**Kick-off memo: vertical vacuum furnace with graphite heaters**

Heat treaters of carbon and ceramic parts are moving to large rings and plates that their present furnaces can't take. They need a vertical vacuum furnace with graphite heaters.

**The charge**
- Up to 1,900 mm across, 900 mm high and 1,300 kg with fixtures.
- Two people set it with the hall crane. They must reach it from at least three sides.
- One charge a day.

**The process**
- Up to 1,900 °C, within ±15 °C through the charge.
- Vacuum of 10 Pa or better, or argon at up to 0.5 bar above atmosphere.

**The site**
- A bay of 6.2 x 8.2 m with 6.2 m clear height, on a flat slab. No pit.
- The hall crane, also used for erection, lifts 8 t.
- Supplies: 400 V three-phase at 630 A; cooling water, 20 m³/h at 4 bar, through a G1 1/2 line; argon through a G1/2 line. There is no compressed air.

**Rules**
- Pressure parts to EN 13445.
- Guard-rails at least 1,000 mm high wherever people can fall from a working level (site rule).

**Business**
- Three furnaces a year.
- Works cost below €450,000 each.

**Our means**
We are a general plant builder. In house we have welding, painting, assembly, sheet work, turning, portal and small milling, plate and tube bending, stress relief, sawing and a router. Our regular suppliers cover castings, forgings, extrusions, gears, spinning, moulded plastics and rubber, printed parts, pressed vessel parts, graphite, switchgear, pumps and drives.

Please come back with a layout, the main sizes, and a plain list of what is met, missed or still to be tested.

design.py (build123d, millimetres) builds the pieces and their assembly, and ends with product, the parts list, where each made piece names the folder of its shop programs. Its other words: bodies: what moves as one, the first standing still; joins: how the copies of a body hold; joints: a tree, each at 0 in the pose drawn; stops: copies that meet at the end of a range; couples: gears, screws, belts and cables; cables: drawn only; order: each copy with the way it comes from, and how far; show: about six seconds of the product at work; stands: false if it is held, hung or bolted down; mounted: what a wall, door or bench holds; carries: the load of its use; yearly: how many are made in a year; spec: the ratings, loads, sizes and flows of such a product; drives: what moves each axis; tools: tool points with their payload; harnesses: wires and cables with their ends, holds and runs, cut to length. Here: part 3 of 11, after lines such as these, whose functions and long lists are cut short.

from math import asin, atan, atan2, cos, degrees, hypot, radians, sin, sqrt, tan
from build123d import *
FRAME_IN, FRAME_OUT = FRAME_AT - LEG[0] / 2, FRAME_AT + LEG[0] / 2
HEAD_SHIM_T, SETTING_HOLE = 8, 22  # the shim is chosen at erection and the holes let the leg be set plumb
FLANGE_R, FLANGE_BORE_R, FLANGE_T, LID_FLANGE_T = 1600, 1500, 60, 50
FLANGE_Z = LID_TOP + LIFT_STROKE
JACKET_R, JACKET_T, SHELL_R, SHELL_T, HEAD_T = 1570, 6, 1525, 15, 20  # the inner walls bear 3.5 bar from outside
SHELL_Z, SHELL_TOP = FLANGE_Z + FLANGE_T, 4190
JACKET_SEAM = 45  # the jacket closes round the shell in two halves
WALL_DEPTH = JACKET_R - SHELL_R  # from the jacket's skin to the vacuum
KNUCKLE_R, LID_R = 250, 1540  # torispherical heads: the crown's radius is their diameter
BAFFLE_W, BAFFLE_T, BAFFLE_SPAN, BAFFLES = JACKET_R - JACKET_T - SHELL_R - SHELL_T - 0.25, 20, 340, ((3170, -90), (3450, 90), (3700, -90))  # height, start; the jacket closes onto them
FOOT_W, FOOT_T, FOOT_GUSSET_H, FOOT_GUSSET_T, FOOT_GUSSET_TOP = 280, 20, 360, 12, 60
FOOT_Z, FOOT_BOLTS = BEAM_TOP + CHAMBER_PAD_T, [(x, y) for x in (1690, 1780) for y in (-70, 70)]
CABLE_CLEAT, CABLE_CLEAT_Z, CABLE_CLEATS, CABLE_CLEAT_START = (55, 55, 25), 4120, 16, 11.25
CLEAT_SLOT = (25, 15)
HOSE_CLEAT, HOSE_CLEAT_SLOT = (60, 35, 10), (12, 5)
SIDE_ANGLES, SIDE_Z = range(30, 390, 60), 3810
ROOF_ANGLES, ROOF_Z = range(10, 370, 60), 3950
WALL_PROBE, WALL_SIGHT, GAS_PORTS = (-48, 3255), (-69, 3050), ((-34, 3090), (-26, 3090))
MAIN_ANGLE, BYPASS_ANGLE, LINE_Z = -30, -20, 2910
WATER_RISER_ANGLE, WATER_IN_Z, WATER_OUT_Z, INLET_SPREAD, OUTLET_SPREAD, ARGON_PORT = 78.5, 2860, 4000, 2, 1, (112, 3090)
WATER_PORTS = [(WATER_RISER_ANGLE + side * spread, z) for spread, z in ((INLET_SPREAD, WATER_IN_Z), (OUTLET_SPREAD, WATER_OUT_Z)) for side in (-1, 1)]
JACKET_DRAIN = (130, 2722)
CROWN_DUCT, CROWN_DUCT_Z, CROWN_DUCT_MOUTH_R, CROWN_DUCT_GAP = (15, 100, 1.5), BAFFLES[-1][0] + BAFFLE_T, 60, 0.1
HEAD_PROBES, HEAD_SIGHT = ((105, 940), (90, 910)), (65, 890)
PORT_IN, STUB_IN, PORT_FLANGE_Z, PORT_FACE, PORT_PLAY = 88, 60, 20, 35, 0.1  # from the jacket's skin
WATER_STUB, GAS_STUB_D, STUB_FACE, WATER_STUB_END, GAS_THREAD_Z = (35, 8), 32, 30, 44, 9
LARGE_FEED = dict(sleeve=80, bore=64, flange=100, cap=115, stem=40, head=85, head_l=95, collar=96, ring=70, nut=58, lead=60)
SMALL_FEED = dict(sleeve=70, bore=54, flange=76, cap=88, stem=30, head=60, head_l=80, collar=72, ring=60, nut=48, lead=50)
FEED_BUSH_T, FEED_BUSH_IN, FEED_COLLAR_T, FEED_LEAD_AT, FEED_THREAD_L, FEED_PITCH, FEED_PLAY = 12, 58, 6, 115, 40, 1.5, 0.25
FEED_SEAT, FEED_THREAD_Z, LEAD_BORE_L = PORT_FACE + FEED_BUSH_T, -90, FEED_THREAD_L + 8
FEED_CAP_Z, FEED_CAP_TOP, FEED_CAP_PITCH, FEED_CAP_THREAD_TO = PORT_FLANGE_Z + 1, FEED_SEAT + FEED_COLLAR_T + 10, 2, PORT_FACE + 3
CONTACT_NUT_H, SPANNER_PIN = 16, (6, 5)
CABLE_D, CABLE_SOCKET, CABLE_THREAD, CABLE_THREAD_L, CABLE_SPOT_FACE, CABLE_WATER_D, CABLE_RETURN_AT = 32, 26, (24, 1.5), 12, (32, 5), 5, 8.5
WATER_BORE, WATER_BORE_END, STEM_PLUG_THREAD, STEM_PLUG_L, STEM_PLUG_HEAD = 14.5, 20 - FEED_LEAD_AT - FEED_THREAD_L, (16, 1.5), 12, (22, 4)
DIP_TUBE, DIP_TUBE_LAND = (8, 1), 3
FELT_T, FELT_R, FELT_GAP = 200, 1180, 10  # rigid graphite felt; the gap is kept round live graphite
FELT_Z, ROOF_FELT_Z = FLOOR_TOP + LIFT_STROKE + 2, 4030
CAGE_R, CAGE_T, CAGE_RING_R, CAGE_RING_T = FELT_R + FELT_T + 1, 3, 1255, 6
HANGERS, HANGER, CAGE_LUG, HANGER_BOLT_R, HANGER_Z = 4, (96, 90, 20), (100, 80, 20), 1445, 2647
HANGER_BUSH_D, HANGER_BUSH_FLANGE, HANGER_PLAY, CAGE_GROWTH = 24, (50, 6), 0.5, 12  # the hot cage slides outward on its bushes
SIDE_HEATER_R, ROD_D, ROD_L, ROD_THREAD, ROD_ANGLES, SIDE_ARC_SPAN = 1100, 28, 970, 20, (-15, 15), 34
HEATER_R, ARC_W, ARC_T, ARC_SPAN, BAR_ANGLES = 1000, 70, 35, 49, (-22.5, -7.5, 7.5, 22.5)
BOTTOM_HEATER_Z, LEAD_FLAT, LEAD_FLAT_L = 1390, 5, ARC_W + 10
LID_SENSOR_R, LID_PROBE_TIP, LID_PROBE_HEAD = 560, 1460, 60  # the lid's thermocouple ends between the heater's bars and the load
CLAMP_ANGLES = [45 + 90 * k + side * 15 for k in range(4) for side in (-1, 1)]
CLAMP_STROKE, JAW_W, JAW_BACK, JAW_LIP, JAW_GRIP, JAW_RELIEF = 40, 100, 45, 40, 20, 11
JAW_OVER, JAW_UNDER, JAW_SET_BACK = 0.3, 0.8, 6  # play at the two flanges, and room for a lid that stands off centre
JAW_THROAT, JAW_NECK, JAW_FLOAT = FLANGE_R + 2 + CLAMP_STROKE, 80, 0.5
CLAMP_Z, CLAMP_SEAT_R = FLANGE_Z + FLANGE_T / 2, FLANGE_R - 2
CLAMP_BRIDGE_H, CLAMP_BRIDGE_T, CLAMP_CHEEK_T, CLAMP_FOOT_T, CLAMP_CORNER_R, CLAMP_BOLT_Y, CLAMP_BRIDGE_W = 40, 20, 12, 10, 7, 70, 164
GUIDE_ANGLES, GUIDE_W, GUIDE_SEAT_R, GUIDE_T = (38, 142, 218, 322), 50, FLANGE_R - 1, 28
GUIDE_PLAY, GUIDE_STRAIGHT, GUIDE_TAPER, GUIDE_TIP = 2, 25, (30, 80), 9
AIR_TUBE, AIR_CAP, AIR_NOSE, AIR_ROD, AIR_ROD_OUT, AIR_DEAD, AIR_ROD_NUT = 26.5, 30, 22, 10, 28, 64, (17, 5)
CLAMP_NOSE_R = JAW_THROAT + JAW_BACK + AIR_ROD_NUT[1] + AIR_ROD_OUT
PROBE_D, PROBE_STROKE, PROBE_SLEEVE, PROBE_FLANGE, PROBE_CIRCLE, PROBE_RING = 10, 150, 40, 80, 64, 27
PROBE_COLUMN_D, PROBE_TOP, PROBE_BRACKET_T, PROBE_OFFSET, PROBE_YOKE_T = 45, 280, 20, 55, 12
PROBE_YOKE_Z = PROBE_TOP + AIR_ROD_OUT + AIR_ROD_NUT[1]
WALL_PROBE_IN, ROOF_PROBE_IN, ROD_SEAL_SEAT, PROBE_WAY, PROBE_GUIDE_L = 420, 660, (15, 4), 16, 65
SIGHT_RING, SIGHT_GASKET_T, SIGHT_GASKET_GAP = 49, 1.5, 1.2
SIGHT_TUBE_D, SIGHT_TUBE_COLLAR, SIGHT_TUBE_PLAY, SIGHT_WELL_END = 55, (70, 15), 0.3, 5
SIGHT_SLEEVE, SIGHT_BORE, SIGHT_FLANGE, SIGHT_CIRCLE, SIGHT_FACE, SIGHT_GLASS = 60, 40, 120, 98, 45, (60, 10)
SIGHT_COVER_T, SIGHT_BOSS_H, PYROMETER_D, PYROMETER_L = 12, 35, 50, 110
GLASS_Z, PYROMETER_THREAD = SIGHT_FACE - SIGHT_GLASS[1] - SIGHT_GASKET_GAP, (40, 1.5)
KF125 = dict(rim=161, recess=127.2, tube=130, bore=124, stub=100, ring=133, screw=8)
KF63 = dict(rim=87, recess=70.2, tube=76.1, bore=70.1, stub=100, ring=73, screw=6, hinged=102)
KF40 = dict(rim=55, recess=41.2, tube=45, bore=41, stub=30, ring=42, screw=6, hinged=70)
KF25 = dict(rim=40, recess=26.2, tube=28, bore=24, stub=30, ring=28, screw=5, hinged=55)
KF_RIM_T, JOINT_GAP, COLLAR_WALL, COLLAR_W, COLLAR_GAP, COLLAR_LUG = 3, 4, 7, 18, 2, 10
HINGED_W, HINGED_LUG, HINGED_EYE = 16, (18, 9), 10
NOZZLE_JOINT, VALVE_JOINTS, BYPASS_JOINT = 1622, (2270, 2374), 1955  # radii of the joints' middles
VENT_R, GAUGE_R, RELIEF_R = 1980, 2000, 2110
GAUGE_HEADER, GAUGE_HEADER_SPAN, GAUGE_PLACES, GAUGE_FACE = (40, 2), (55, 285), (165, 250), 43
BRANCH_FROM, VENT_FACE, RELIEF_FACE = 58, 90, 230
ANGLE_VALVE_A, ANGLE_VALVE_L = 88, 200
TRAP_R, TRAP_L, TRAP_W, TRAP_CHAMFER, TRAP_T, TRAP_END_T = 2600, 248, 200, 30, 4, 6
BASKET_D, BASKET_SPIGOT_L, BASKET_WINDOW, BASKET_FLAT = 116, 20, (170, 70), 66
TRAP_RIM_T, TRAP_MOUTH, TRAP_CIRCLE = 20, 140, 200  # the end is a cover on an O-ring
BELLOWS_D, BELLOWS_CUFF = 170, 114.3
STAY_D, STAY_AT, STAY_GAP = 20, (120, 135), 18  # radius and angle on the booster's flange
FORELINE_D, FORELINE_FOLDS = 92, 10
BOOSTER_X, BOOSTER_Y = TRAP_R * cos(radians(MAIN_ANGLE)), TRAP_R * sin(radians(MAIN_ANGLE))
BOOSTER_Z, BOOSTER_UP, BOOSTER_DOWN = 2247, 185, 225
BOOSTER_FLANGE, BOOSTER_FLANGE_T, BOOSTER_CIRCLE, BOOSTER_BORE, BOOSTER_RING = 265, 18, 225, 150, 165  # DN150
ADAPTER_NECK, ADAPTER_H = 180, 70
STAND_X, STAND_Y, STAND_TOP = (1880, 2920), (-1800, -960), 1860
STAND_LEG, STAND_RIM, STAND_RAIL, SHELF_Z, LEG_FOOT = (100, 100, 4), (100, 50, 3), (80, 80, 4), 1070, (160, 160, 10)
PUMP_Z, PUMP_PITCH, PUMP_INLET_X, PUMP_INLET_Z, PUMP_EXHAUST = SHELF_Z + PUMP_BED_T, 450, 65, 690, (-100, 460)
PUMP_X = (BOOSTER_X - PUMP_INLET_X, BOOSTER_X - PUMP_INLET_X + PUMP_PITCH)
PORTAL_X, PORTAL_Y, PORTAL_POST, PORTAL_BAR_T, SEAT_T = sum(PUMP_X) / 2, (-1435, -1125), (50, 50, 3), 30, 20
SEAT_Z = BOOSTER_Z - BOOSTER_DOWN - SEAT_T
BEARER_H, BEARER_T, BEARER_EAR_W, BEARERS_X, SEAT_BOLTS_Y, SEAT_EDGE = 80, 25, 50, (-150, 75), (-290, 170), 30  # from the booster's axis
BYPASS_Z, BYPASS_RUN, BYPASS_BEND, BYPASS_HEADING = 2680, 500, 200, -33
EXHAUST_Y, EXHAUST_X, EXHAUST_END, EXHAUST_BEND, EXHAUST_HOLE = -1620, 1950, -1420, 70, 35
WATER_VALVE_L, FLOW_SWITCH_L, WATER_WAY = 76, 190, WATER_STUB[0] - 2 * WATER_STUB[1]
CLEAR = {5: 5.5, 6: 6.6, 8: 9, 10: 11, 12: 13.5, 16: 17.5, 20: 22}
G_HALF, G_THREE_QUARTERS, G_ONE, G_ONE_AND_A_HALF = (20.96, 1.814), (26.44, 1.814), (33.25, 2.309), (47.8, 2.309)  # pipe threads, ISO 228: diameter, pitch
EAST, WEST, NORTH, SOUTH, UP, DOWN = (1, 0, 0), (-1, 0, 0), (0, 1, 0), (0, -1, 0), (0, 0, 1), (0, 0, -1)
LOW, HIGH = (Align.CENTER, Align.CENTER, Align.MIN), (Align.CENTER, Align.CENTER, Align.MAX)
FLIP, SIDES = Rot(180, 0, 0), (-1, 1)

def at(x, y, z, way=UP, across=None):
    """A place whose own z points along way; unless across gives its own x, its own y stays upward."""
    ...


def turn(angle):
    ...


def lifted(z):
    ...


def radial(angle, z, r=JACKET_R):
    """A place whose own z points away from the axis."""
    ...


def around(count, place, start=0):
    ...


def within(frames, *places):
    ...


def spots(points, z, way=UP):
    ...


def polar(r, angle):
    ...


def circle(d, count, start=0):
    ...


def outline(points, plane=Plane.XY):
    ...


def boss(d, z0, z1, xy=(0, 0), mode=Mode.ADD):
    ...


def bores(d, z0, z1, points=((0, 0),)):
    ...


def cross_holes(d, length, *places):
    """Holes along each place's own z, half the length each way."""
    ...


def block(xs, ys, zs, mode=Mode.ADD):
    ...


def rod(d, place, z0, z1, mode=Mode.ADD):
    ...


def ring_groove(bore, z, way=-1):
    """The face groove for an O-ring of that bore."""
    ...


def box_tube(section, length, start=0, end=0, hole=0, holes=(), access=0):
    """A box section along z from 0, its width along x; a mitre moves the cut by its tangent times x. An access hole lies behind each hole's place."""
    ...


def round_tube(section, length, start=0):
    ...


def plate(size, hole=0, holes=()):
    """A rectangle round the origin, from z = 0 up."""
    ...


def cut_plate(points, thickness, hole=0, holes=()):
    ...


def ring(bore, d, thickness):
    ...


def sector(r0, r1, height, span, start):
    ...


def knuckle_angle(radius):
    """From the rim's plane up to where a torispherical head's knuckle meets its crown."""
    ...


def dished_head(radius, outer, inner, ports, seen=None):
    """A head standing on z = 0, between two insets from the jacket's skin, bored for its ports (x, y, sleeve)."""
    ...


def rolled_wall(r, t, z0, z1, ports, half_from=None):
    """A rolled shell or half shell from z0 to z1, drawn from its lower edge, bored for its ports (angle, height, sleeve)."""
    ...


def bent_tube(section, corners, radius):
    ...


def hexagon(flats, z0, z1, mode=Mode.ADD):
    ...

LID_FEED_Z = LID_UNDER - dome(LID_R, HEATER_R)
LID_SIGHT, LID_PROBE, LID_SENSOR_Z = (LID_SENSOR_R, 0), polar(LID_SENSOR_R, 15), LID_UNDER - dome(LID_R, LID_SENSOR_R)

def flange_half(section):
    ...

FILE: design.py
def wall_lead(feed, r):
    """From the stem, at z = 0, inward; the heater hangs from its flat."""
    d, length = feed["lead"], JACKET_R - FEED_LEAD_AT - r + ARC_W / 2
    with BuildPart() as piece:
        boss(d, -length, 0)
        bores(feed["stem"], -LEAD_BORE_L, 0)
        block((-d, d), (-d, LEAD_FLAT - d / 2), (-length, LEAD_FLAT_L - length), Mode.SUBTRACT)
        cross_holes(16, 2 * d, at(0, 0, ARC_W / 2 - length, NORTH))
    return piece.part


def make_side_lead():
    return wall_lead(LARGE_FEED, SIDE_HEATER_R)


def make_roof_lead():
    return wall_lead(SMALL_FEED, HEATER_R)


def make_bottom_lead():
    length = BOTTOM_HEATER_Z - LID_FEED_Z - FEED_LEAD_AT
    with BuildPart() as piece:
        boss(SMALL_FEED["lead"], -length, 0)
        bores(SMALL_FEED["stem"], -LEAD_BORE_L, 0)
        bores(16, -length, 32 - length)
    return piece.part


# ---------------------------------------------------------------- power feedthroughs (z outward from the jacket's skin)
def port_sleeve(d, bore, flange, face=PORT_FACE):
    with BuildPart() as piece:
        boss(d, -PORT_IN, face)
        boss(flange, PORT_FLANGE_Z, face)
        bores(bore, -PORT_IN, face)
    return piece.part


def feed_sleeve(feed):
    with BuildPart() as piece:
        add(port_sleeve(feed["sleeve"], feed["bore"], feed["flange"]))
        ring_groove(feed["ring"], PORT_FACE)
    return piece.part


def feed_bush(feed):
    with BuildPart() as piece:
        boss(feed["bore"] - FEED_PLAY, -FEED_BUSH_IN, PORT_FACE)
        chamfer(piece.edges().group_by(Axis.Z)[0], 1.5)
        boss(feed["collar"], PORT_FACE, FEED_SEAT)
        bores(feed["stem"] + FEED_PLAY, -FEED_BUSH_IN, FEED_SEAT)
        ring_groove(feed["ring"], FEED_SEAT)
    return piece.part


def cable_seat(feed):
    return at(0, feed["head"] / 2 - CABLE_SPOT_FACE[1], FEED_SEAT + feed["head_l"] - CABLE_SOCKET, NORTH)


def make_stem_plug(feed):
    """A sealed plug with a dip tube. Its land parts the stem's two water holes at whatever angle it seats."""
    end, (d, wall), tip = FEED_SEAT + feed["head_l"], DIP_TUBE, WATER_BORE_END + DIP_TUBE[0]
    inlet = end - CABLE_SOCKET
    with BuildPart() as piece:
        boss(STEM_PLUG_HEAD[0], end, end + STEM_PLUG_HEAD[1])
        boss(STEM_PLUG_THREAD[0], end + 2 - STEM_PLUG_L, end)
        boss(d, tip, end)
        boss(WATER_BORE - 0.2, inlet - (CABLE_RETURN_AT + DIP_TUBE_LAND) / 2, inlet - (CABLE_RETURN_AT - DIP_TUBE_LAND) / 2)
        bores(d - 2 * wall, tip, inlet + 2 * CABLE_WATER_D)
        cross_holes(CABLE_WATER_D, 2 * d, at(0, 0, inlet + CABLE_WATER_D, NORTH))
        hexagon(8, end - 3, end + STEM_PLUG_HEAD[1], Mode.SUBTRACT)
    return piece.part


def feed_stem(feed):
    end, seat = FEED_SEAT + feed["head_l"], cable_seat(feed)
    with BuildPart() as piece:
        boss(feed["head"], FEED_SEAT, end)
        chamfer(piece.edges().group_by(Axis.Z)[-1], 4)
        boss(feed["collar"], FEED_SEAT, FEED_SEAT + FEED_COLLAR_T)
        boss(feed["stem"], -FEED_LEAD_AT - FEED_THREAD_L, FEED_SEAT)
        chamfer(piece.edges().group_by(Axis.Z)[0], FEED_PITCH)
        bores(WATER_BORE, WATER_BORE_END, end)
        bores(STEM_PLUG_THREAD[0], end - STEM_PLUG_L, end)
        rod(CABLE_SPOT_FACE[0], seat, 0, 2 * CABLE_SPOT_FACE[1], Mode.SUBTRACT)
        rod(CABLE_THREAD[0], seat, -CABLE_THREAD_L, 0, Mode.SUBTRACT)
        for drop in (0, CABLE_RETURN_AT):
            rod(CABLE_WATER_D, lifted(-drop) * seat, -seat.position.Y, 0, Mode.SUBTRACT)
    return piece.part


def spanner_holes(across, z):
    d, depth = SPANNER_PIN
    for place in around(2, at(across / 2, 0, z, EAST)):
        rod(d, place, -depth, 0, Mode.SUBTRACT)
        with Locations(place * lifted(-depth)):
            Cone(0, d / 2, 0.3 * d, align=HIGH, mode=Mode.SUBTRACT)


def feed_cap(feed):
    """It screws onto the sleeve's flange, and draws the stem's collar and the bush onto their O-rings."""
    with BuildPart() as piece:
        boss(feed["cap"], FEED_CAP_Z, FEED_CAP_TOP)
        bores(feed["flange"], FEED_CAP_Z, FEED_CAP_THREAD_TO)
        bores(feed["flange"] - FEED_CAP_PITCH, FEED_CAP_Z, FEED_SEAT + FEED_COLLAR_T)
        bores(feed["head"] + 1, FEED_CAP_Z, FEED_CAP_TOP)
        spanner_holes(feed["cap"], FEED_CAP_TOP - SPANNER_PIN[0])
    return piece.part


def contact_nut(feed):
    """Drawn up against the lead's end with a pin spanner, it preloads the thread and passes current over its face."""
    with BuildPart() as piece:
        add(ring(feed["stem"], feed["nut"], CONTACT_NUT_H))
        spanner_holes(feed["nut"], CONTACT_NUT_H / 2)
    return piece.part


def make_large_sleeve():
    return feed_sleeve(LARGE_FEED)


def make_small_sleeve():
    return feed_sleeve(SMALL_FEED)


def make_large_bush():
    return feed_bush(LARGE_FEED)


def make_small_bush():
    return feed_bush(SMALL_FEED)


def make_large_stem():
    return feed_stem(LARGE_FEED)


def make_small_stem():
    return feed_stem(SMALL_FEED)


def make_large_cap():
    return feed_cap(LARGE_FEED)


def make_small_cap():
    return feed_cap(SMALL_FEED)


def make_large_contact_nut():
    return contact_nut(LARGE_FEED)


def make_small_contact_nut():
    return contact_nut(SMALL_FEED)


# ---------------------------------------------------------------- chamber
WALL_PORTS = (
    [(angle, SIDE_Z, LARGE_FEED["sleeve"]) for angle in SIDE_ANGLES]
    + [(angle, ROOF_Z, SMALL_FEED["sleeve"]) for angle in ROOF_ANGLES]
    + [(*WALL_PROBE, PROBE_SLEEVE), (*WALL_SIGHT, SIGHT_SLEEVE), (MAIN_ANGLE, LINE_Z, KF125["tube"]), (BYPASS_ANGLE, LINE_Z, KF63["tube"])]
    + [(*port, GAS_STUB_D) for port in (*GAS_PORTS, ARGON_PORT)]
)
HEAD_PORTS = [(*polar(r, angle), PROBE_SLEEVE) for angle, r in HEAD_PROBES] + [(*polar(HEAD_SIGHT[1], HEAD_SIGHT[0]), SIGHT_SLEEVE)]
GUSSET_R = sqrt(JACKET_R**2 - (FOOT_W / 2 - FOOT_GUSSET_T) ** 2)
CLAMP_SEATS = [radial(angle, FLANGE_T / 2, CLAMP_SEAT_R) for angle in CLAMP_ANGLES]
CLAMP_BOLTS = [(side * CLAMP_BOLT_Y, 0) for side in SIDES]
GUIDE_SEATS = [radial(angle, FLANGE_T / 2, GUIDE_SEAT_R) for angle in GUIDE_ANGLES]


def make_chamber_flange():
    with BuildPart() as piece:
        add(flange_half([(FLANGE_BORE_R, 3), (FLANGE_BORE_R + 3, 0), (FLANGE_R - 3, 0), (FLANGE_R, 3), (FLANGE_R, FLANGE_T), (FLANGE_BORE_R, FLANGE_T)]))
        with Locations(*CLAMP_SEATS, *GUIDE_SEATS):
            Box(4 * GUIDE_W, 2 * FLANGE_T, 10, align=LOW, mode=Mode.SUBTRACT)  # flats
        with Locations(*within(CLAMP_SEATS, *spots(CLAMP_BOLTS, 0))):
            Cylinder(5, 22, align=HIGH, mode=Mode.SUBTRACT)
        with Locations(*GUIDE_SEATS):
            Cylinder(8, 32, align=HIGH, mode=Mode.SUBTRACT)
    return piece.part


def make_chamber_shell():
    return rolled_wall(SHELL_R, SHELL_T, SHELL_Z, SHELL_TOP, WALL_PORTS)


def jacket_half(start):
    ports = [port for port in WALL_PORTS + [(*stub, WATER_STUB[0]) for stub in (*WATER_PORTS, JACKET_DRAIN)] if (port[0] - start) % 360 < 180]
    return rolled_wall(JACKET_R - JACKET_T, JACKET_T, SHELL_Z, SHELL_TOP, ports, start)


def make_front_jacket():
    return jacket_half(JACKET_SEAM - 180)


def make_rear_jacket():
    return jacket_half(JACKET_SEAM)


def make_chamber_head():
    return dished_head(JACKET_R, WALL_DEPTH - HEAD_T, WALL_DEPTH, HEAD_PORTS)


def make_jacket_head():
    return dished_head(JACKET_R, 0, JACKET_T, HEAD_PORTS + [(0, 0, WATER_STUB[0])], 0)


def make_water_baffle():
    return sector(SHELL_R + SHELL_T, SHELL_R + SHELL_T + BAFFLE_W, BAFFLE_T, BAFFLE_SPAN, 0)


CROWN_DUCT_INSET = WALL_DEPTH - HEAD_T - CROWN_DUCT_GAP - CROWN_DUCT[0] / 2
CROWN_DUCT_FOOT = (JACKET_R - CROWN_DUCT_INSET, 0, CROWN_DUCT_Z - SHELL_TOP)
# Its bends over the knuckle and the crown: radius, angle
CROWN_DUCT_BENDS = [(KNUCKLE_R - CROWN_DUCT_INSET, knuckle_angle(JACKET_R)), (2 * JACKET_R - CROWN_DUCT_INSET, 90 - knuckle_angle(JACKET_R) - degrees(CROWN_DUCT_MOUTH_R / (2 * JACKET_R)))]


def make_crown_duct():
    """A flat tube that lies on the inner head. The top baffle shuts its foot, and the outlet stubs reach through its outer wall"""
    w, h, wall = CROWN_DUCT
    with BuildPart() as piece:
        add(Pos(*CROWN_DUCT_FOOT) * box_tube(CROWN_DUCT, SHELL_TOP - CROWN_DUCT_Z))
        place = Pos(CROWN_DUCT_FOOT[0], 0, 0)
        for radius, angle in CROWN_DUCT_BENDS:
            with BuildSketch(Plane(place)):
                RectangleRounded(w, h, 2 * wall)
                RectangleRounded(w - 2 * wall, h - 2 * wall, wall, mode=Mode.SUBTRACT)
            centre = place * Pos(-radius, 0, 0)
            revolve(axis=Axis(centre.position, SOUTH), revolution_arc=angle)
            place = centre * Rot(0, -angle, 0) * Pos(radius, 0, 0)
        outer = CROWN_DUCT_FOOT[0] + w / 2
        cross_holes(WATER_STUB[0] + 1, 4 * wall, *[at(outer, side * outer * tan(radians(OUTLET_SPREAD)), WATER_OUT_Z - SHELL_TOP, EAST) for side in SIDES])
    return piece.part


def make_water_stub():
    with BuildPart() as piece:
        boss(WATER_STUB[0], -12, STUB_FACE)
        boss(G_THREE_QUARTERS[0], STUB_FACE, WATER_STUB_END)
        chamfer(piece.edges().group_by(Axis.Z)[-1], 1.2)
        bores(WATER_WAY, -12, WATER_STUB_END)
    return piece.part


def make_gas_stub():
    with BuildPart() as piece:
        boss(GAS_STUB_D, -STUB_IN, STUB_FACE)
        bores(14, -STUB_IN, STUB_FACE)
        bores(G_HALF[0], GAS_THREAD_Z, STUB_FACE)
    return piece.part


def make_bleed_cap():
    with BuildPart() as piece:
        hexagon(30, -11, 4)
        bores(G_THREE_QUARTERS[0], -11, 0)
        boss(8, 4, 9)  # bleed screw
    return piece.part


def make_gas_plug():
    with BuildPart() as piece:
        boss(G_HALF[0], -14, 0)
        boss(26, 0, 4)
        hexagon(10, -4, 4, Mode.SUBTRACT)
    return piece.part


ARGON_SOCKET = at(0, -60, 45, SOUTH)


def make_argon_valve():
    """The plant's line screws into its far end."""
    with BuildPart() as piece:
        boss(G_HALF[0], -14, 0)
        hexagon(27, 0, 15)
        block((-20, 20), (-50, 25), (15, 85))
        rod(36, at(0, 0, 50, NORTH), 25, 70)  # coil
        rod(12, ARGON_SOCKET, -10, 0)
        bores(10, -14, 85)
        bores(G_HALF[0], 70, 85)
    return piece.part


def make_chamber_foot():
    with BuildPart() as piece:
        block((JACKET_R - 20, FRAME_OUT), (-FOOT_W / 2, FOOT_W / 2), (0, FOOT_T))
        bores(2 * JACKET_R, 0, FOOT_T)
        bores(SETTING_HOLE, 0, FOOT_T, FOOT_BOLTS)
    return piece.part


def make_foot_gusset():
    length = FRAME_OUT - GUSSET_R
    return cut_plate([(0, 0), (length, 0), (length, 10), (FOOT_GUSSET_TOP, FOOT_GUSSET_H), (0, FOOT_GUSSET_H)], FOOT_GUSSET_T)


def make_cable_cleat():
    """A bridge on the wall; the ties pass behind it."""
    with BuildPart() as piece:
        add(plate(CABLE_CLEAT, 20, [(0, 0)]))
        block((-CLEAT_SLOT[0] / 2, CLEAT_SLOT[0] / 2), (-CABLE_CLEAT[1], CABLE_CLEAT[1]), (-1, CLEAT_SLOT[1]), Mode.SUBTRACT)
    return piece.part


def make_hose_cleat():
    """A low bridge: with its bundle it stays inside the deck's opening."""
    with BuildPart() as piece:
        add(plate(HOSE_CLEAT))
        block((-HOSE_CLEAT_SLOT[0] / 2, HOSE_CLEAT_SLOT[0] / 2), (-HOSE_CLEAT[1], HOSE_CLEAT[1]), (-1, HOSE_CLEAT_SLOT[1]), Mode.SUBTRACT)
    return piece.part


def make_cage_lug():
    length, w, t = CAGE_LUG
    with BuildPart() as piece:
        block((FLANGE_BORE_R - length, FLANGE_R), (-w / 2, w / 2), (0, t))
        boss(2 * FLANGE_BORE_R, 0, t, mode=Mode.INTERSECT)
        bores(16, 0, t, [(HANGER_BOLT_R, 0)])
    return piece.part


def make_cage_hanger():
    length, w, t = HANGER
    with BuildPart() as piece:
        block((CAGE_R, CAGE_R + CAGE_T + length), (-w / 2, w / 2), (0, t))
        bores(2 * (CAGE_R + CAGE_T), 0, t)
        with BuildSketch():
            with Locations((HANGER_BOLT_R + 1 - CAGE_GROWTH / 2, 0)):
                SlotCenterToCenter(CAGE_GROWTH + 2, HANGER_BUSH_D + 2 * HANGER_PLAY)
        extrude(amount=t, mode=Mode.SUBTRACT)
    return piece.part


def make_hanger_bush():
    """The bolt clamps it to the lug; the hanger lies on its flange."""
    (d, t), top = HANGER_BUSH_FLANGE, HANGER[2] + HANGER_PLAY
    with BuildPart() as piece:
        boss(d, -t, 0)
        boss(HANGER_BUSH_D, 0, top)
        bores(CLEAR[16], -t, top)
    return piece.part


def make_cage_ring():
    return ring(2 * CAGE_RING_R, 2 * (CAGE_R + CAGE_T), CAGE_RING_T)


def make_cage_wall():
    leads = [(angle, z, feed["lead"] + 4 * FELT_GAP) for angles, z, feed in ((SIDE_ANGLES, SIDE_Z, LARGE_FEED), (ROOF_ANGLES, ROOF_Z, SMALL_FEED)) for angle in angles]
    return rolled_wall(CAGE_R, CAGE_T, FELT_Z, ROOF_FELT_Z + FELT_T, leads + [(*WALL_PROBE, 3 * PROBE_D), (*WALL_SIGHT, SIGHT_TUBE_D + 8)])


def make_side_felt():
    """With the ways for twelve leads, the wall's probe and its sight tube."""
    ways = [(angle, z, feed["lead"] + 2 * FELT_GAP) for angles, z, feed in ((SIDE_ANGLES, SIDE_Z, LARGE_FEED), (ROOF_ANGLES, ROOF_Z, SMALL_FEED)) for angle in angles]
    with BuildPart() as piece:
        add(ring(2 * FELT_R, 2 * (FELT_R + FELT_T), ROOF_FELT_Z - FELT_Z))
        for angle, z, d in [*ways, (*WALL_PROBE[:2], PROBE_WAY), (*WALL_SIGHT[:2], SIGHT_TUBE_D)]:
            cross_holes(d, 2 * FELT_T, radial(angle, z - FELT_Z, FELT_R + FELT_T / 2))
    return piece.part


def make_roof_felt():
    with BuildPart() as piece:
        boss(2 * (FELT_R + FELT_T), 0, FELT_T)
        bores(PROBE_WAY, 0, FELT_T, [port[:2] for port in HEAD_PORTS[:-1]])
        bores(SIGHT_TUBE_D, 0, FELT_T, [HEAD_PORTS[-1][:2]])
    return piece.part


def sight_tube(end_wall):
    d, h = SIGHT_TUBE_COLLAR
    with BuildPart() as piece:
        boss(SIGHT_TUBE_D - SIGHT_TUBE_PLAY, -FELT_T, 0)
        chamfer(piece.edges().group_by(Axis.Z)[0], 2)
        boss(d, 0, h)
        bores(SIGHT_BORE, -FELT_T, h - end_wall)
    return piece.part


def make_sight_tube():
    """It keeps the felt's fibres out of the pyrometer's view; its collar lies on the cold side."""
    return sight_tube(0)


def make_sight_well():
    """It hangs in the floor felt. The lid's pyrometer reads its closed end, which keeps dust off the window."""
    return sight_tube(SIGHT_WELL_END)


# ---------------------------------------------------------------- lid clamps
def jaw_blank():
    """A C that slides over both flanges; x is outward from its throat, z is up from the joint."""
    top, under = FLANGE_T + JAW_OVER, -LID_FLANGE_T - JAW_UNDER
    tip = -JAW_GRIP - 2
    points = [(0, under), (tip + 6, under), (tip, under - 2), (tip, under - 20), (0, under - JAW_LIP), (JAW_BACK, under - JAW_LIP)]
    points += [(JAW_BACK, top + JAW_LIP), (0, top + JAW_LIP), (tip + 1, top + 20), (tip + 1, top + 2), (tip + 6, top), (0, top)]
    with BuildPart() as piece:
        extrude(outline(points, Plane.XZ), amount=JAW_W / 2, both=True)
        cross_holes(2 * JAW_RELIEF, 2 * JAW_W, *[at(0, 0, z, NORTH) for z in (under + JAW_RELIEF, top - JAW_RELIEF)])
        block((0, JAW_SET_BACK), (-JAW_W, JAW_W), (under + JAW_RELIEF, top - JAW_RELIEF), Mode.SUBTRACT)
    return piece.part


def make_clamp_jaw():
    guide = CLAMP_Z - FLANGE_Z
    with BuildPart() as piece:
        add(jaw_blank())
        with Locations(*[(0, side * (JAW_NECK + JAW_W) / 2, guide) for side in SIDES]):
            Box(4 * JAW_BACK, JAW_W, CLAMP_BRIDGE_H + 2 * JAW_FLOAT, mode=Mode.SUBTRACT)  # grooves for the bridge's cheeks
        rod(AIR_ROD, at(JAW_BACK, 0, guide, EAST), -21, 0, Mode.SUBTRACT)
    return piece.part

def make_clamp_bridge():
    """A stirrup on the flange's rim; z is outward. The jaw slides on its cheeks, and the cylinder is screwed into its back."""
    inner, top = JAW_NECK / 2 + JAW_FLOAT, CLAMP_NOSE_R - CLAMP_SEAT_R
    outer, end, under = inner + CLAMP_CHEEK_T, CLAMP_BRIDGE_W / 2, top - CLAMP_BRIDGE_T
    half = [(inner, under), (inner, 0), (end, 0), (end, CLAMP_FOOT_T), (outer, CLAMP_FOOT_T), (outer, top)]
    with BuildPart() as piece:
        extrude(outline(half + [(-x, z) for x, z in half[::-1]], Plane.XZ), amount=CLAMP_BRIDGE_H / 2, both=True)
        fillet(piece.edges().filter_by(Axis.Y).filter_by(lambda edge: edge.center().Z > 1 and abs(edge.center().X) < end - 1), CLAMP_CORNER_R)
        bores(CLEAR[10], 0, CLAMP_FOOT_T, CLAMP_BOLTS)
        bores(AIR_NOSE, under, top)
    return piece.part


def make_lid_guide():
    """x is outward from its seat on the flange's rim, z is up from the joint."""
    face, (out, drop) = FLANGE_R + GUIDE_PLAY - GUIDE_SEAT_R, GUIDE_TAPER
    top, tip = FLANGE_T - 2, -GUIDE_STRAIGHT - drop
    points = [(0, top), (0, 16), (face, 2), (face, -GUIDE_STRAIGHT), (face + out, tip), (face + out + GUIDE_TIP, tip), (GUIDE_T, -GUIDE_STRAIGHT), (GUIDE_T, top)]
    with BuildPart() as piece:
        extrude(outline(points, Plane.XZ), amount=GUIDE_W / 2, both=True)
        cross_holes(CLEAR[16], 4 * GUIDE_T, at(0, 0, FLANGE_T / 2, EAST))
    return piece.part


# ---------------------------------------------------------------- thermocouples and sight ports
PROBE_SCREWS, SIGHT_SCREWS, BRACKET_SCREWS = circle(PROBE_CIRCLE, 3, 30), circle(SIGHT_CIRCLE, 3, 60), [(0, -15), (0, 15)]


def make_probe_port():
    with BuildPart() as piece:
        add(port_sleeve(PROBE_SLEEVE, PROBE_WAY, PROBE_FLANGE))
        ring_groove(PROBE_RING, PORT_FACE)
        bores(6, PORT_FLANGE_Z, PORT_FACE, PROBE_SCREWS)
    return piece.part


def make_probe_gland():
    with BuildPart() as piece:
        boss(PROBE_FLANGE, PORT_FACE, PORT_FACE + 12)
        boss(PROBE_COLUMN_D, PORT_FACE, PROBE_TOP)
        bores(PROBE_D + 0.2, PORT_FACE, PROBE_TOP)
        bores(PROBE_WAY, PORT_FACE, PROBE_TOP - PROBE_GUIDE_L)
        bores(ROD_SEAL_SEAT[0], PROBE_TOP - ROD_SEAL_SEAT[1], PROBE_TOP)
        bores(CLEAR[6], PORT_FACE, PORT_FACE + 12, PROBE_SCREWS)
        bores(5, PROBE_TOP - 15, PROBE_TOP, BRACKET_SCREWS)
    return piece.part


def probe_link(w, t):
    with BuildPart() as piece:
        with BuildSketch():
            SlotCenterPoint((PROBE_OFFSET / 2, 0), (0, 0), w)
        extrude(amount=t)
    return piece.part


def make_probe_bracket():
    t = PROBE_BRACKET_T
    with BuildPart() as piece:
        add(probe_link(PROBE_COLUMN_D, t))
        bores(PROBE_D + 0.5, 0, t)
        bores(AIR_NOSE, 0, t, [(PROBE_OFFSET, 0)])
        bores(CLEAR[5], 0, t, BRACKET_SCREWS)
    return piece.part


def make_probe_yoke():
    with BuildPart() as piece:
        add(probe_link(28, PROBE_YOKE_T))
        bores(12, 0, PROBE_YOKE_T)
        bores(AIR_ROD, 0, PROBE_YOKE_T, [(PROBE_OFFSET, 0)])
    return piece.part


def make_thermocouple(depth):
    seat = PROBE_YOKE_Z + PROBE_YOKE_T
    with BuildPart() as piece:
        boss(PROBE_D, -depth, seat)
        boss(12, PROBE_YOKE_Z, seat)
        hexagon(19, seat, seat + 8)
        boss(20, seat + 8, seat + 36)
        boss(9, seat + 36, seat + 50)
    return piece.part


def make_lid_thermocouple():
    """Its gland seats on z = 0."""
    with BuildPart() as piece:
        boss(PROBE_D, LID_SENSOR_Z - STUB_FACE - LID_PROBE_TIP, LID_PROBE_HEAD)
        boss(G_HALF[0], -14, 0)
        hexagon(27, 0, 10)
        hexagon(19, 10, 24)
        boss(16, 30, LID_PROBE_HEAD - 5)
    return piece.part


def make_sight_port():
    with BuildPart() as piece:
        add(port_sleeve(SIGHT_SLEEVE, SIGHT_BORE, SIGHT_FLANGE, SIGHT_FACE))
        bores(SIGHT_GLASS[0] + 0.4, GLASS_Z, SIGHT_FACE)
        ring_groove(SIGHT_RING, GLASS_Z)
        bores(8, PORT_FLANGE_Z, SIGHT_FACE, SIGHT_SCREWS)
    return piece.part


def make_sight_glass():
    with BuildPart() as piece:
        boss(SIGHT_GLASS[0], 0, SIGHT_GLASS[1])
    return piece.part


def make_sight_gasket():
    return ring(SIGHT_BORE + 2, SIGHT_GLASS[0], SIGHT_GASKET_T)


def make_sight_cover():
    with BuildPart() as piece:
        boss(SIGHT_FLANGE, 0, SIGHT_COVER_T)
        boss(SIGHT_SLEEVE, 0, SIGHT_BOSS_H)
        bores(PYROMETER_THREAD[0], 0, SIGHT_BOSS_H)
        bores(CLEAR[8], 0, SIGHT_COVER_T, SIGHT_SCREWS)
    return piece.part


def make_pyrometer():
    with BuildPart() as piece:
        boss(PYROMETER_THREAD[0], -20, 0)
        boss(PYROMETER_D, 0, PYROMETER_L)
        chamfer(piece.edges().group_by(Axis.Z)[-1], 5)
        boss(14, PYROMETER_L, PYROMETER_L + 16)  # plug
        rod(12, at(0, 0, 20, EAST), 0, 70)  # purge air
        bores(28, -20, -14)
    return piece.part


# ---------------------------------------------------------------- vacuum fittings
def flange_back(size, r):
    return KF_RIM_T + (size["rim"] / 2 - r) * tan(radians(15))


def vacuum_flange(size, length):
    """A KF flange with its face on z = 0, looking to -z, and its tube up to length."""
    rim, tube, recess = (size[key] / 2 for key in ("rim", "tube", "recess"))
    bore = min(size["bore"] / 2, recess - 1)
    with BuildPart() as piece:
        revolve(outline([(bore, 2.5), (recess, 2.5), (recess, 0), (rim, 0), (rim, KF_RIM_T), (tube, flange_back(size, tube)), (tube, length), (bore, length)], Plane.XZ), axis=Axis.Z)
    return piece.part


def make_weld_flange(size):
    return vacuum_flange(size, size["stub"])


def make_centring_ring(size):
    """The ring with its O-ring as squeezed; z = 0 is the middle of the joint."""
    lip = size["recess"] - 0.2
    with BuildPart() as piece:
        boss(lip, -4, 4)
        boss(size["ring"] + 11, -JOINT_GAP / 2, JOINT_GAP / 2)
        bores(lip - 2.5, -4, 4)
    return piece.part


def collar_screw(size):
    return at(size["rim"] / 2 + COLLAR_WALL + size["screw"], COLLAR_GAP / 2 + COLLAR_LUG, 0, NORTH)


def clamp_groove(size, half):
    """The bore, and the V that bears on the backs of both flanges."""
    rim, bore, wide = size["rim"] / 2 + 1, size["tube"] / 2 + 2, lambda r: JOINT_GAP / 2 + flange_back(size, r)
    side = [(rim, wide(rim)), (bore, wide(bore)), (bore, half), (0, half)]
    revolve(outline([(r, -z) for r, z in side[::-1]] + side, Plane.XZ), axis=Axis.Z, mode=Mode.SUBTRACT)


def make_collar_half(size):
    """Half of a clamp, toward +y: one lug is drilled, the other tapped."""
    rim, half, screw = size["rim"] / 2, COLLAR_W / 2, collar_screw(size)
    end = screw.position.X + size["screw"]
    with BuildPart() as piece:
        boss(2 * (rim + COLLAR_WALL), -half, half)
        block((-end, end), (0, screw.position.Y), (-half, half))
        clamp_groove(size, half)
        split(bisect_by=Plane((0, COLLAR_GAP / 2, 0), z_dir=NORTH))
        cross_holes(CLEAR[size["screw"]], 4 * COLLAR_LUG, screw)
        cross_holes(size["screw"], 5 * COLLAR_LUG, turn(180) * screw)
    return piece.part


def clamp_bow(size):
    """Half of a hinged clamp, toward +y, with its half of the hinge at -x and its lug at +x."""
    r, half = size["hinged"] / 2, HINGED_W / 2
    with BuildPart() as piece:
        boss(2 * r, -half, half)
        block((0, r + HINGED_LUG[0]), (0, HINGED_LUG[1]), (-half, half))
        split(bisect_by=Plane((0, COLLAR_GAP / 2, 0), z_dir=NORTH))
        clamp_groove(size, half)
        bores(HINGED_EYE + 0.4, -half, 0.1, [(-r, 0)])
        boss(HINGED_EYE, 0.1, half, (-r, 0))
    return piece.part


def make_forked_bow(size):
    r, slot = size["hinged"] / 2, size["screw"] / 2 + 0.1
    with BuildPart() as piece:
        add(clamp_bow(size))
        block((r + 2, 2 * r), (0, HINGED_LUG[1]), (-slot, slot), Mode.SUBTRACT)
    return piece.part


def make_wing_nut_bow(size):
    """With the swing bolt, whose eye is pinned in the other half's fork."""
    bolt = at(size["hinged"] / 2 + HINGED_LUG[0] / 2, HINGED_LUG[1], 0, NORTH)
    with BuildPart() as piece:
        add(clamp_bow(size))
        rod(size["screw"], bolt, -2 * HINGED_LUG[1], 16)
        rod(11, bolt, 0, 8)
        with Locations(bolt * lifted(4)):
            Box(3, 26, 10, align=LOW)  # wings
    return piece.part


def pipe_section(size):
    return size["tube"], (size["tube"] - size["bore"]) / 2


SPOOL_FROM = NOZZLE_JOINT + JOINT_GAP / 2 + KF125["stub"]


def make_main_pipe():
    with BuildPart() as piece:
        add(round_tube(pipe_section(KF125), VALVE_JOINTS[0] - JOINT_GAP / 2 - KF125["stub"] - SPOOL_FROM))
        for r, way, d in ((VENT_R, NORTH, KF25["tube"]), (GAUGE_R, WEST, GAUGE_HEADER[0]), (RELIEF_R, EAST, KF25["tube"])):
            rod(d + PORT_PLAY, at(0, 0, r - SPOOL_FROM, way), 0, KF125["tube"], Mode.SUBTRACT)
    return piece.part


def make_gauge_header():
    with BuildPart() as piece:
        add(round_tube(GAUGE_HEADER, GAUGE_HEADER_SPAN[1] - GAUGE_HEADER_SPAN[0]))
        for offset in GAUGE_PLACES:
            rod(KF25["tube"] + PORT_PLAY, at(0, 0, offset - GAUGE_HEADER_SPAN[0], NORTH), 0, GAUGE_HEADER[0], Mode.SUBTRACT)
    return piece.part


def make_gauge_header_cap():
    with BuildPart() as piece:
        boss(GAUGE_HEADER[0], 0, 3)
    return piece.part


def make_relief_pipe():
    return round_tube(pipe_section(KF25), RELIEF_FACE - KF25["stub"] - BRANCH_FROM)


def make_vacuum_gauge():
    with BuildPart() as piece:
        add(vacuum_flange(KF25, 28))
        block((-16.5, 16.5), (-16.5, 16.5), (28, 78))
        fillet(piece.edges().filter_by(Axis.Z).group_by(Axis.Z)[-1], 4)
        boss(12, 78, 88)
    return piece.part


def make_vent_valve():
    with BuildPart() as piece:
        add(vacuum_flange(KF25, 28))
        block((-22, 22), (-22, 22), (28, 60))
        boss(38, 60, 100)  # coil
        block((-14, 14), (15, 42), (66, 94))  # plug
        rod(18, at(0, 0, 44, SOUTH), 0, 50)  # silencer
    return piece.part


def make_relief_valve():
    with BuildPart() as piece:
        add(vacuum_flange(KF25, 24))
        boss(42, 24, 56)
        hexagon(24, 56, 64)
        cross_holes(12, 44, at(0, 0, 42, NORTH))
    return piece.part


VALVE_L = VALVE_JOINTS[1] - VALVE_JOINTS[0] - JOINT_GAP
PILOT_PORT = at(68, 145, -60, EAST)


def make_main_valve():
    """A butterfly valve along z, round its middle, with its actuator on top (+y)."""
    with BuildPart() as piece:
        add(lifted(-VALVE_L / 2) * vacuum_flange(KF125, VALVE_L / 2))
        add(FLIP * lifted(-VALVE_L / 2) * vacuum_flange(KF125, VALVE_L / 2))
        add(lifted(-22) * ring(KF125["bore"], KF125["rim"] - 6, 44))
        rod(36, at(0, 0, 0, NORTH), 64, 106)
        with BuildSketch(Plane.XY.offset(-110)):
            with Locations((0, 145)):
                RectangleRounded(80, 80, 14)
        extrude(amount=220)
        for side in SIDES:
            rod(70, Pos(0, 145, 0), side * 110, side * 130)  # spring caps
        block((-28, 28), (185, 225), (-45, 45))  # position switch
        block((40, 68), (125, 165), (-90, -30))  # quick exhaust valve
        rod(26, at(54, 0, -60, NORTH), 165, 200)
        rod(14.1, at(0, 0, 0, NORTH), -68, 170, Mode.SUBTRACT)
    return piece.part


def make_main_valve_disc():
    with BuildPart() as piece:
        Sphere(KF125["bore"] / 2 - 0.05)
        boss(KF125["rim"], -4, 4, mode=Mode.INTERSECT)
        rod(14, at(0, 0, 0, NORTH), -67.9, 169.9)
    return piece.part


def make_bypass_pipe():
    return round_tube(pipe_section(KF63), BYPASS_JOINT - NOZZLE_JOINT - JOINT_GAP - 2 * KF63["stub"])


def make_bypass_valve():
    """The seat's port looks to -z, the side port to -y; the actuator lies along +z."""
    a = ANGLE_VALVE_A
    with BuildPart() as piece:
        add(vacuum_flange(KF63, 45))
        add(at(0, -a, a, NORTH) * vacuum_flange(KF63, a))
        boss(88, 42, 135)
        boss(96, 135, ANGLE_VALVE_L)
        chamfer(piece.edges().group_by(Axis.Z)[-1], 8)
        boss(24, ANGLE_VALVE_L, ANGLE_VALVE_L + 10)
        bores(68, 4.5, 125)
        rod(68, at(0, -a, a, NORTH), 4.5, a, Mode.SUBTRACT)
    return piece.part


BYPASS_CORNER = (PUMP_X[1] + PUMP_INLET_X, BOOSTER_Y, BYPASS_Z)
BYPASS_FRAME = Pos(*BYPASS_CORNER) * turn(BYPASS_HEADING)
HOSE_TOP = (*polar(BYPASS_JOINT + JOINT_GAP / 2 + ANGLE_VALVE_A, BYPASS_ANGLE), LINE_Z - ANGLE_VALVE_A - JOINT_GAP)
PUMP_JOINT_Z = PUMP_Z + PUMP_INLET_Z + JOINT_GAP / 2
DOWN_PIPE_WAY = [(KF63["stub"] - BYPASS_RUN, 0, 0), (0, 0, 0), (0, 0, PUMP_JOINT_Z + JOINT_GAP / 2 + KF63["stub"] - BYPASS_Z)]


def make_bypass_hose():
    """From under the bypass valve, at its origin, to the down pipe."""
    way = Vector(*polar(1, BYPASS_HEADING), 0)
    end = Vector(BYPASS_CORNER) - way * (BYPASS_RUN + JOINT_GAP) - Vector(HOSE_TOP)
    cuff, bend = 30, LINE_Z - ANGLE_VALVE_A - JOINT_GAP - BYPASS_Z - 30
    low = Vector(end.X, end.Y, 0).normalized()
    with BuildPart() as piece:
        with BuildLine() as path:
            arc = TangentArc((0, 0, -cuff), low * bend + Vector(0, 0, end.Z), tangent=DOWN)
            Spline(arc @ 1, end - way * cuff, tangents=(low, way))
        with BuildSketch(Plane.XY.offset(-cuff)):
            Circle(KF63["tube"] / 2 - 1.5)
            Circle(KF63["tube"] / 2 - 2.3, mode=Mode.SUBTRACT)
        sweep(path=path.wire())
        add(FLIP * vacuum_flange(KF63, cuff + 1))
        add(at(*end, -way) * vacuum_flange(KF63, cuff + 1))
    return piece.part


def make_down_pipe():
    return bent_tube(pipe_section(KF63), DOWN_PIPE_WAY, BYPASS_BEND)


def trap_outline(inset):
    half, cut = TRAP_W / 2 - inset, TRAP_CHAMFER - inset * tan(radians(22.5)) * sqrt(2)
    corners = [(half, half - cut), (half - cut, half)]
    with BuildSketch() as sketch:
        Polygon(*[(x * cos(radians(a)) - y * sin(radians(a)), x * sin(radians(a)) + y * cos(radians(a))) for a in range(0, 360, 90) for x, y in corners], align=None)
        fillet(sketch.vertices(), 2 * TRAP_T - inset)
    return sketch.sketch


def trap_half(outlet):
    with BuildPart() as piece:
        extrude(trap_outline(0), amount=TRAP_L / 2, both=True)
        extrude(trap_outline(TRAP_T), amount=TRAP_L / 2, both=True, mode=Mode.SUBTRACT)
        block((-TRAP_W, TRAP_W), (-TRAP_W, 0), (-TRAP_L, TRAP_L), Mode.SUBTRACT)
        if outlet:
            rod(BELLOWS_CUFF + PORT_PLAY, at(0, 0, 0, NORTH), 0, TRAP_W, Mode.SUBTRACT)
    return piece.part


def make_trap_top():
    return trap_half(False)


def make_trap_bottom():
    return trap_half(True)


TRAP_SCREWS = circle(TRAP_CIRCLE, 4, 45)


def make_trap_end():
    with BuildPart() as piece:
        extrude(trap_outline(0), amount=TRAP_END_T)
        bores(CLEAR[6], 0, TRAP_END_T, TRAP_SCREWS)
    return piece.part


def make_trap_rim():
    """It is welded into the trap's open end; its tapped holes are blind."""
    with BuildPart() as piece:
        extrude(trap_outline(TRAP_T + PORT_PLAY), amount=TRAP_RIM_T)
        bores(TRAP_MOUTH, 0, TRAP_RIM_T)
        block((-TRAP_MOUTH / 4, TRAP_MOUTH / 4), (BASKET_FLAT, TRAP_MOUTH / 2 + 1), (0, TRAP_RIM_T))
        ring_groove(BOOSTER_RING, TRAP_RIM_T)
        bores(6, TRAP_RIM_T - 12, TRAP_RIM_T, TRAP_SCREWS)
    return piece.part


def make_trap_inlet():
    with BuildPart() as piece:
        extrude(trap_outline(0), amount=TRAP_END_T)
        bores(KF125["tube"] + PORT_PLAY, 0, TRAP_END_T)
    return piece.part


def make_dust_basket():
    """Its mouth sits in the trap's inlet, and the cover holds it there. The gauze over its windows is left off"""
    with BuildPart() as piece:
        boss(KF125["bore"] - 0.4, -BASKET_SPIGOT_L, 0)
        boss(BASKET_D, 0, TRAP_L)
        for z in (0, TRAP_L - 3):
            boss(TRAP_MOUTH - 0.6, z, z + 3)
        block((-TRAP_MOUTH, TRAP_MOUTH), (BASKET_FLAT - 0.3, TRAP_MOUTH), (0, TRAP_L), Mode.SUBTRACT)  # the flat keeps a window over the outlet
        bores(BASKET_D - 2, -BASKET_SPIGOT_L, TRAP_L - TRAP_RIM_T - 1)
        bores(BASKET_D - 2, TRAP_L - TRAP_RIM_T, TRAP_L)  # a grip for the fingers
        for way in (EAST, NORTH):
            with BuildSketch(Plane(at(0, 0, (TRAP_L - TRAP_RIM_T) / 2, way, UP))):
                RectangleRounded(*BASKET_WINDOW, 10)
            extrude(amount=BASKET_D, both=True, mode=Mode.SUBTRACT)
    return piece.part


ADAPTER_Z = BOOSTER_Z + BOOSTER_UP
BOOSTER_BOLTS = circle(BOOSTER_CIRCLE, 8, 22.5)


def make_bellows():
    length, root, folds = LINE_Z - TRAP_W / 2 + TRAP_T - ADAPTER_Z - ADAPTER_H, BELLOWS_D / 2 - 10, 14
    pitch = (length - 30) / folds
    wave = [point for k in range(folds) for point in ((root, pitch * k + 4), (BELLOWS_D / 2, pitch * (k + 0.15) + 4), (BELLOWS_D / 2, pitch * (k + 0.7) + 4), (root, pitch * (k + 0.85) + 4))]
    skin = [(root, 0), *wave, (root, length - 24), (BELLOWS_CUFF / 2, length - 16), (BELLOWS_CUFF / 2, length)]
    with BuildPart() as piece:
        revolve(outline(skin + [(BELLOWS_CUFF / 2 - 2, length), (BELLOWS_CUFF / 2 - 2, length - 18), (root - 2, length - 26), (root - 2, 0)], Plane.XZ), axis=Axis.Z)
    return piece.part


def make_booster_adapter():
    with BuildPart() as piece:
        boss(BOOSTER_FLANGE, 0, BOOSTER_FLANGE_T)
        boss(ADAPTER_NECK, 0, ADAPTER_H)
        chamfer(piece.edges().group_by(Axis.Z)[-1], 8)
        bores(BOOSTER_BORE - 6, 0, ADAPTER_H)
        bores(CLEAR[12], 0, BOOSTER_FLANGE_T, BOOSTER_BOLTS)
        ring_groove(BOOSTER_RING, 0, 1)
    return piece.part


def make_trap_stay():
    """Its screw is run up under the trap once the line is clamped, and takes the pull of the bellows off the main pipe."""
    length = LINE_Z - TRAP_W / 2 - STAY_GAP - ADAPTER_Z - BOOSTER_FLANGE_T
    with BuildPart() as piece:
        boss(STAY_D, 0, length)
        bores(10, length - 40, length)
    return piece.part


SEAT_BOLTS = [(x, y) for x in BEARERS_X for y in SEAT_BOLTS_Y]


def make_booster_seat():
    with BuildPart() as piece:
        block((BEARERS_X[0] - SEAT_EDGE, BOOSTER_FLANGE / 2), (SEAT_BOLTS_Y[0] - SEAT_EDGE, SEAT_BOLTS_Y[1] + SEAT_EDGE), (0, SEAT_T))
        fillet(piece.edges().filter_by(Axis.Z), SEAT_EDGE)
        bores(KF63["tube"] + PORT_PLAY, 0, SEAT_T)
        bores(CLEAR[12], 0, SEAT_T, BOOSTER_BOLTS + SEAT_BOLTS)
    return piece.part


def make_booster_bearer():
    """It stands on edge across the stand's rim; the seat is bolted to its two ears."""
    top, ends = SEAT_Z - STAND_TOP, [y - BOOSTER_Y - side * STAND_RIM[0] / 2 for y, side in zip(STAND_Y, SIDES)]
    with BuildPart() as piece:
        block(ends, (0, BEARER_H), (0, BEARER_T))
        for y in SEAT_BOLTS_Y:
            block((y - BEARER_EAR_W / 2, y + BEARER_EAR_W / 2), (0, top), (0, BEARER_T))
            rod(12, at(y, top, BEARER_T / 2, NORTH), -20, 0, Mode.SUBTRACT)
    return piece.part


FORELINE_Z = PUMP_JOINT_Z + JOINT_GAP / 2 + KF63["stub"]


def make_foreline_bellows():
    """It keeps the booster's weight and the stand's errors off the vane pump's inlet."""
    length, r, cuff = SEAT_Z + SEAT_T - 3 - FORELINE_Z, KF63["tube"] / 2, 15
    pitch = (SEAT_Z - FORELINE_Z - 2 * cuff) / FORELINE_FOLDS
    wave = [(x, cuff + pitch * (k + part)) for k in range(FORELINE_FOLDS) for x, part in ((r, 0), (FORELINE_D / 2, 0.15), (FORELINE_D / 2, 0.6), (r, 0.75))]
    with BuildPart() as piece:
        revolve(outline([(r, 0), *wave, (r, length), (KF63["bore"] / 2, length), (KF63["bore"] / 2, 0)], Plane.XZ), axis=Axis.Z)
    return piece.part


EXHAUST_FROM, EXHAUST_Z = BOOSTER_Y + PUMP_EXHAUST[0] - JOINT_GAP - KF40["stub"], PUMP_Z + PUMP_EXHAUST[1]
EXHAUST_WAY = [(x - PUMP_X[1], y - EXHAUST_FROM, 0) for x, y in ((PUMP_X[1], EXHAUST_FROM), (PUMP_X[1], EXHAUST_Y), (EXHAUST_X, EXHAUST_Y), (EXHAUST_X, EXHAUST_END))]


def make_exhaust_pipe():
    """From the second pump, at its origin, past the first; the plant's duct goes on its open end."""
    with BuildPart() as piece:
        add(bent_tube(pipe_section(KF40), EXHAUST_WAY, EXHAUST_BEND))
        rod(EXHAUST_HOLE, at(-PUMP_PITCH, EXHAUST_Y - EXHAUST_FROM, 0, NORTH), 0, KF40["tube"], Mode.SUBTRACT)
    return piece.part


def make_exhaust_branch():
    length = EXHAUST_FROM - EXHAUST_Y
    with BuildPart() as piece:
        add(round_tube(pipe_section(KF40), length - 8))
        cross_holes(KF40["tube"] + 2 * PORT_PLAY, 2 * KF40["tube"], at(0, 0, length, EAST))
    return piece.part
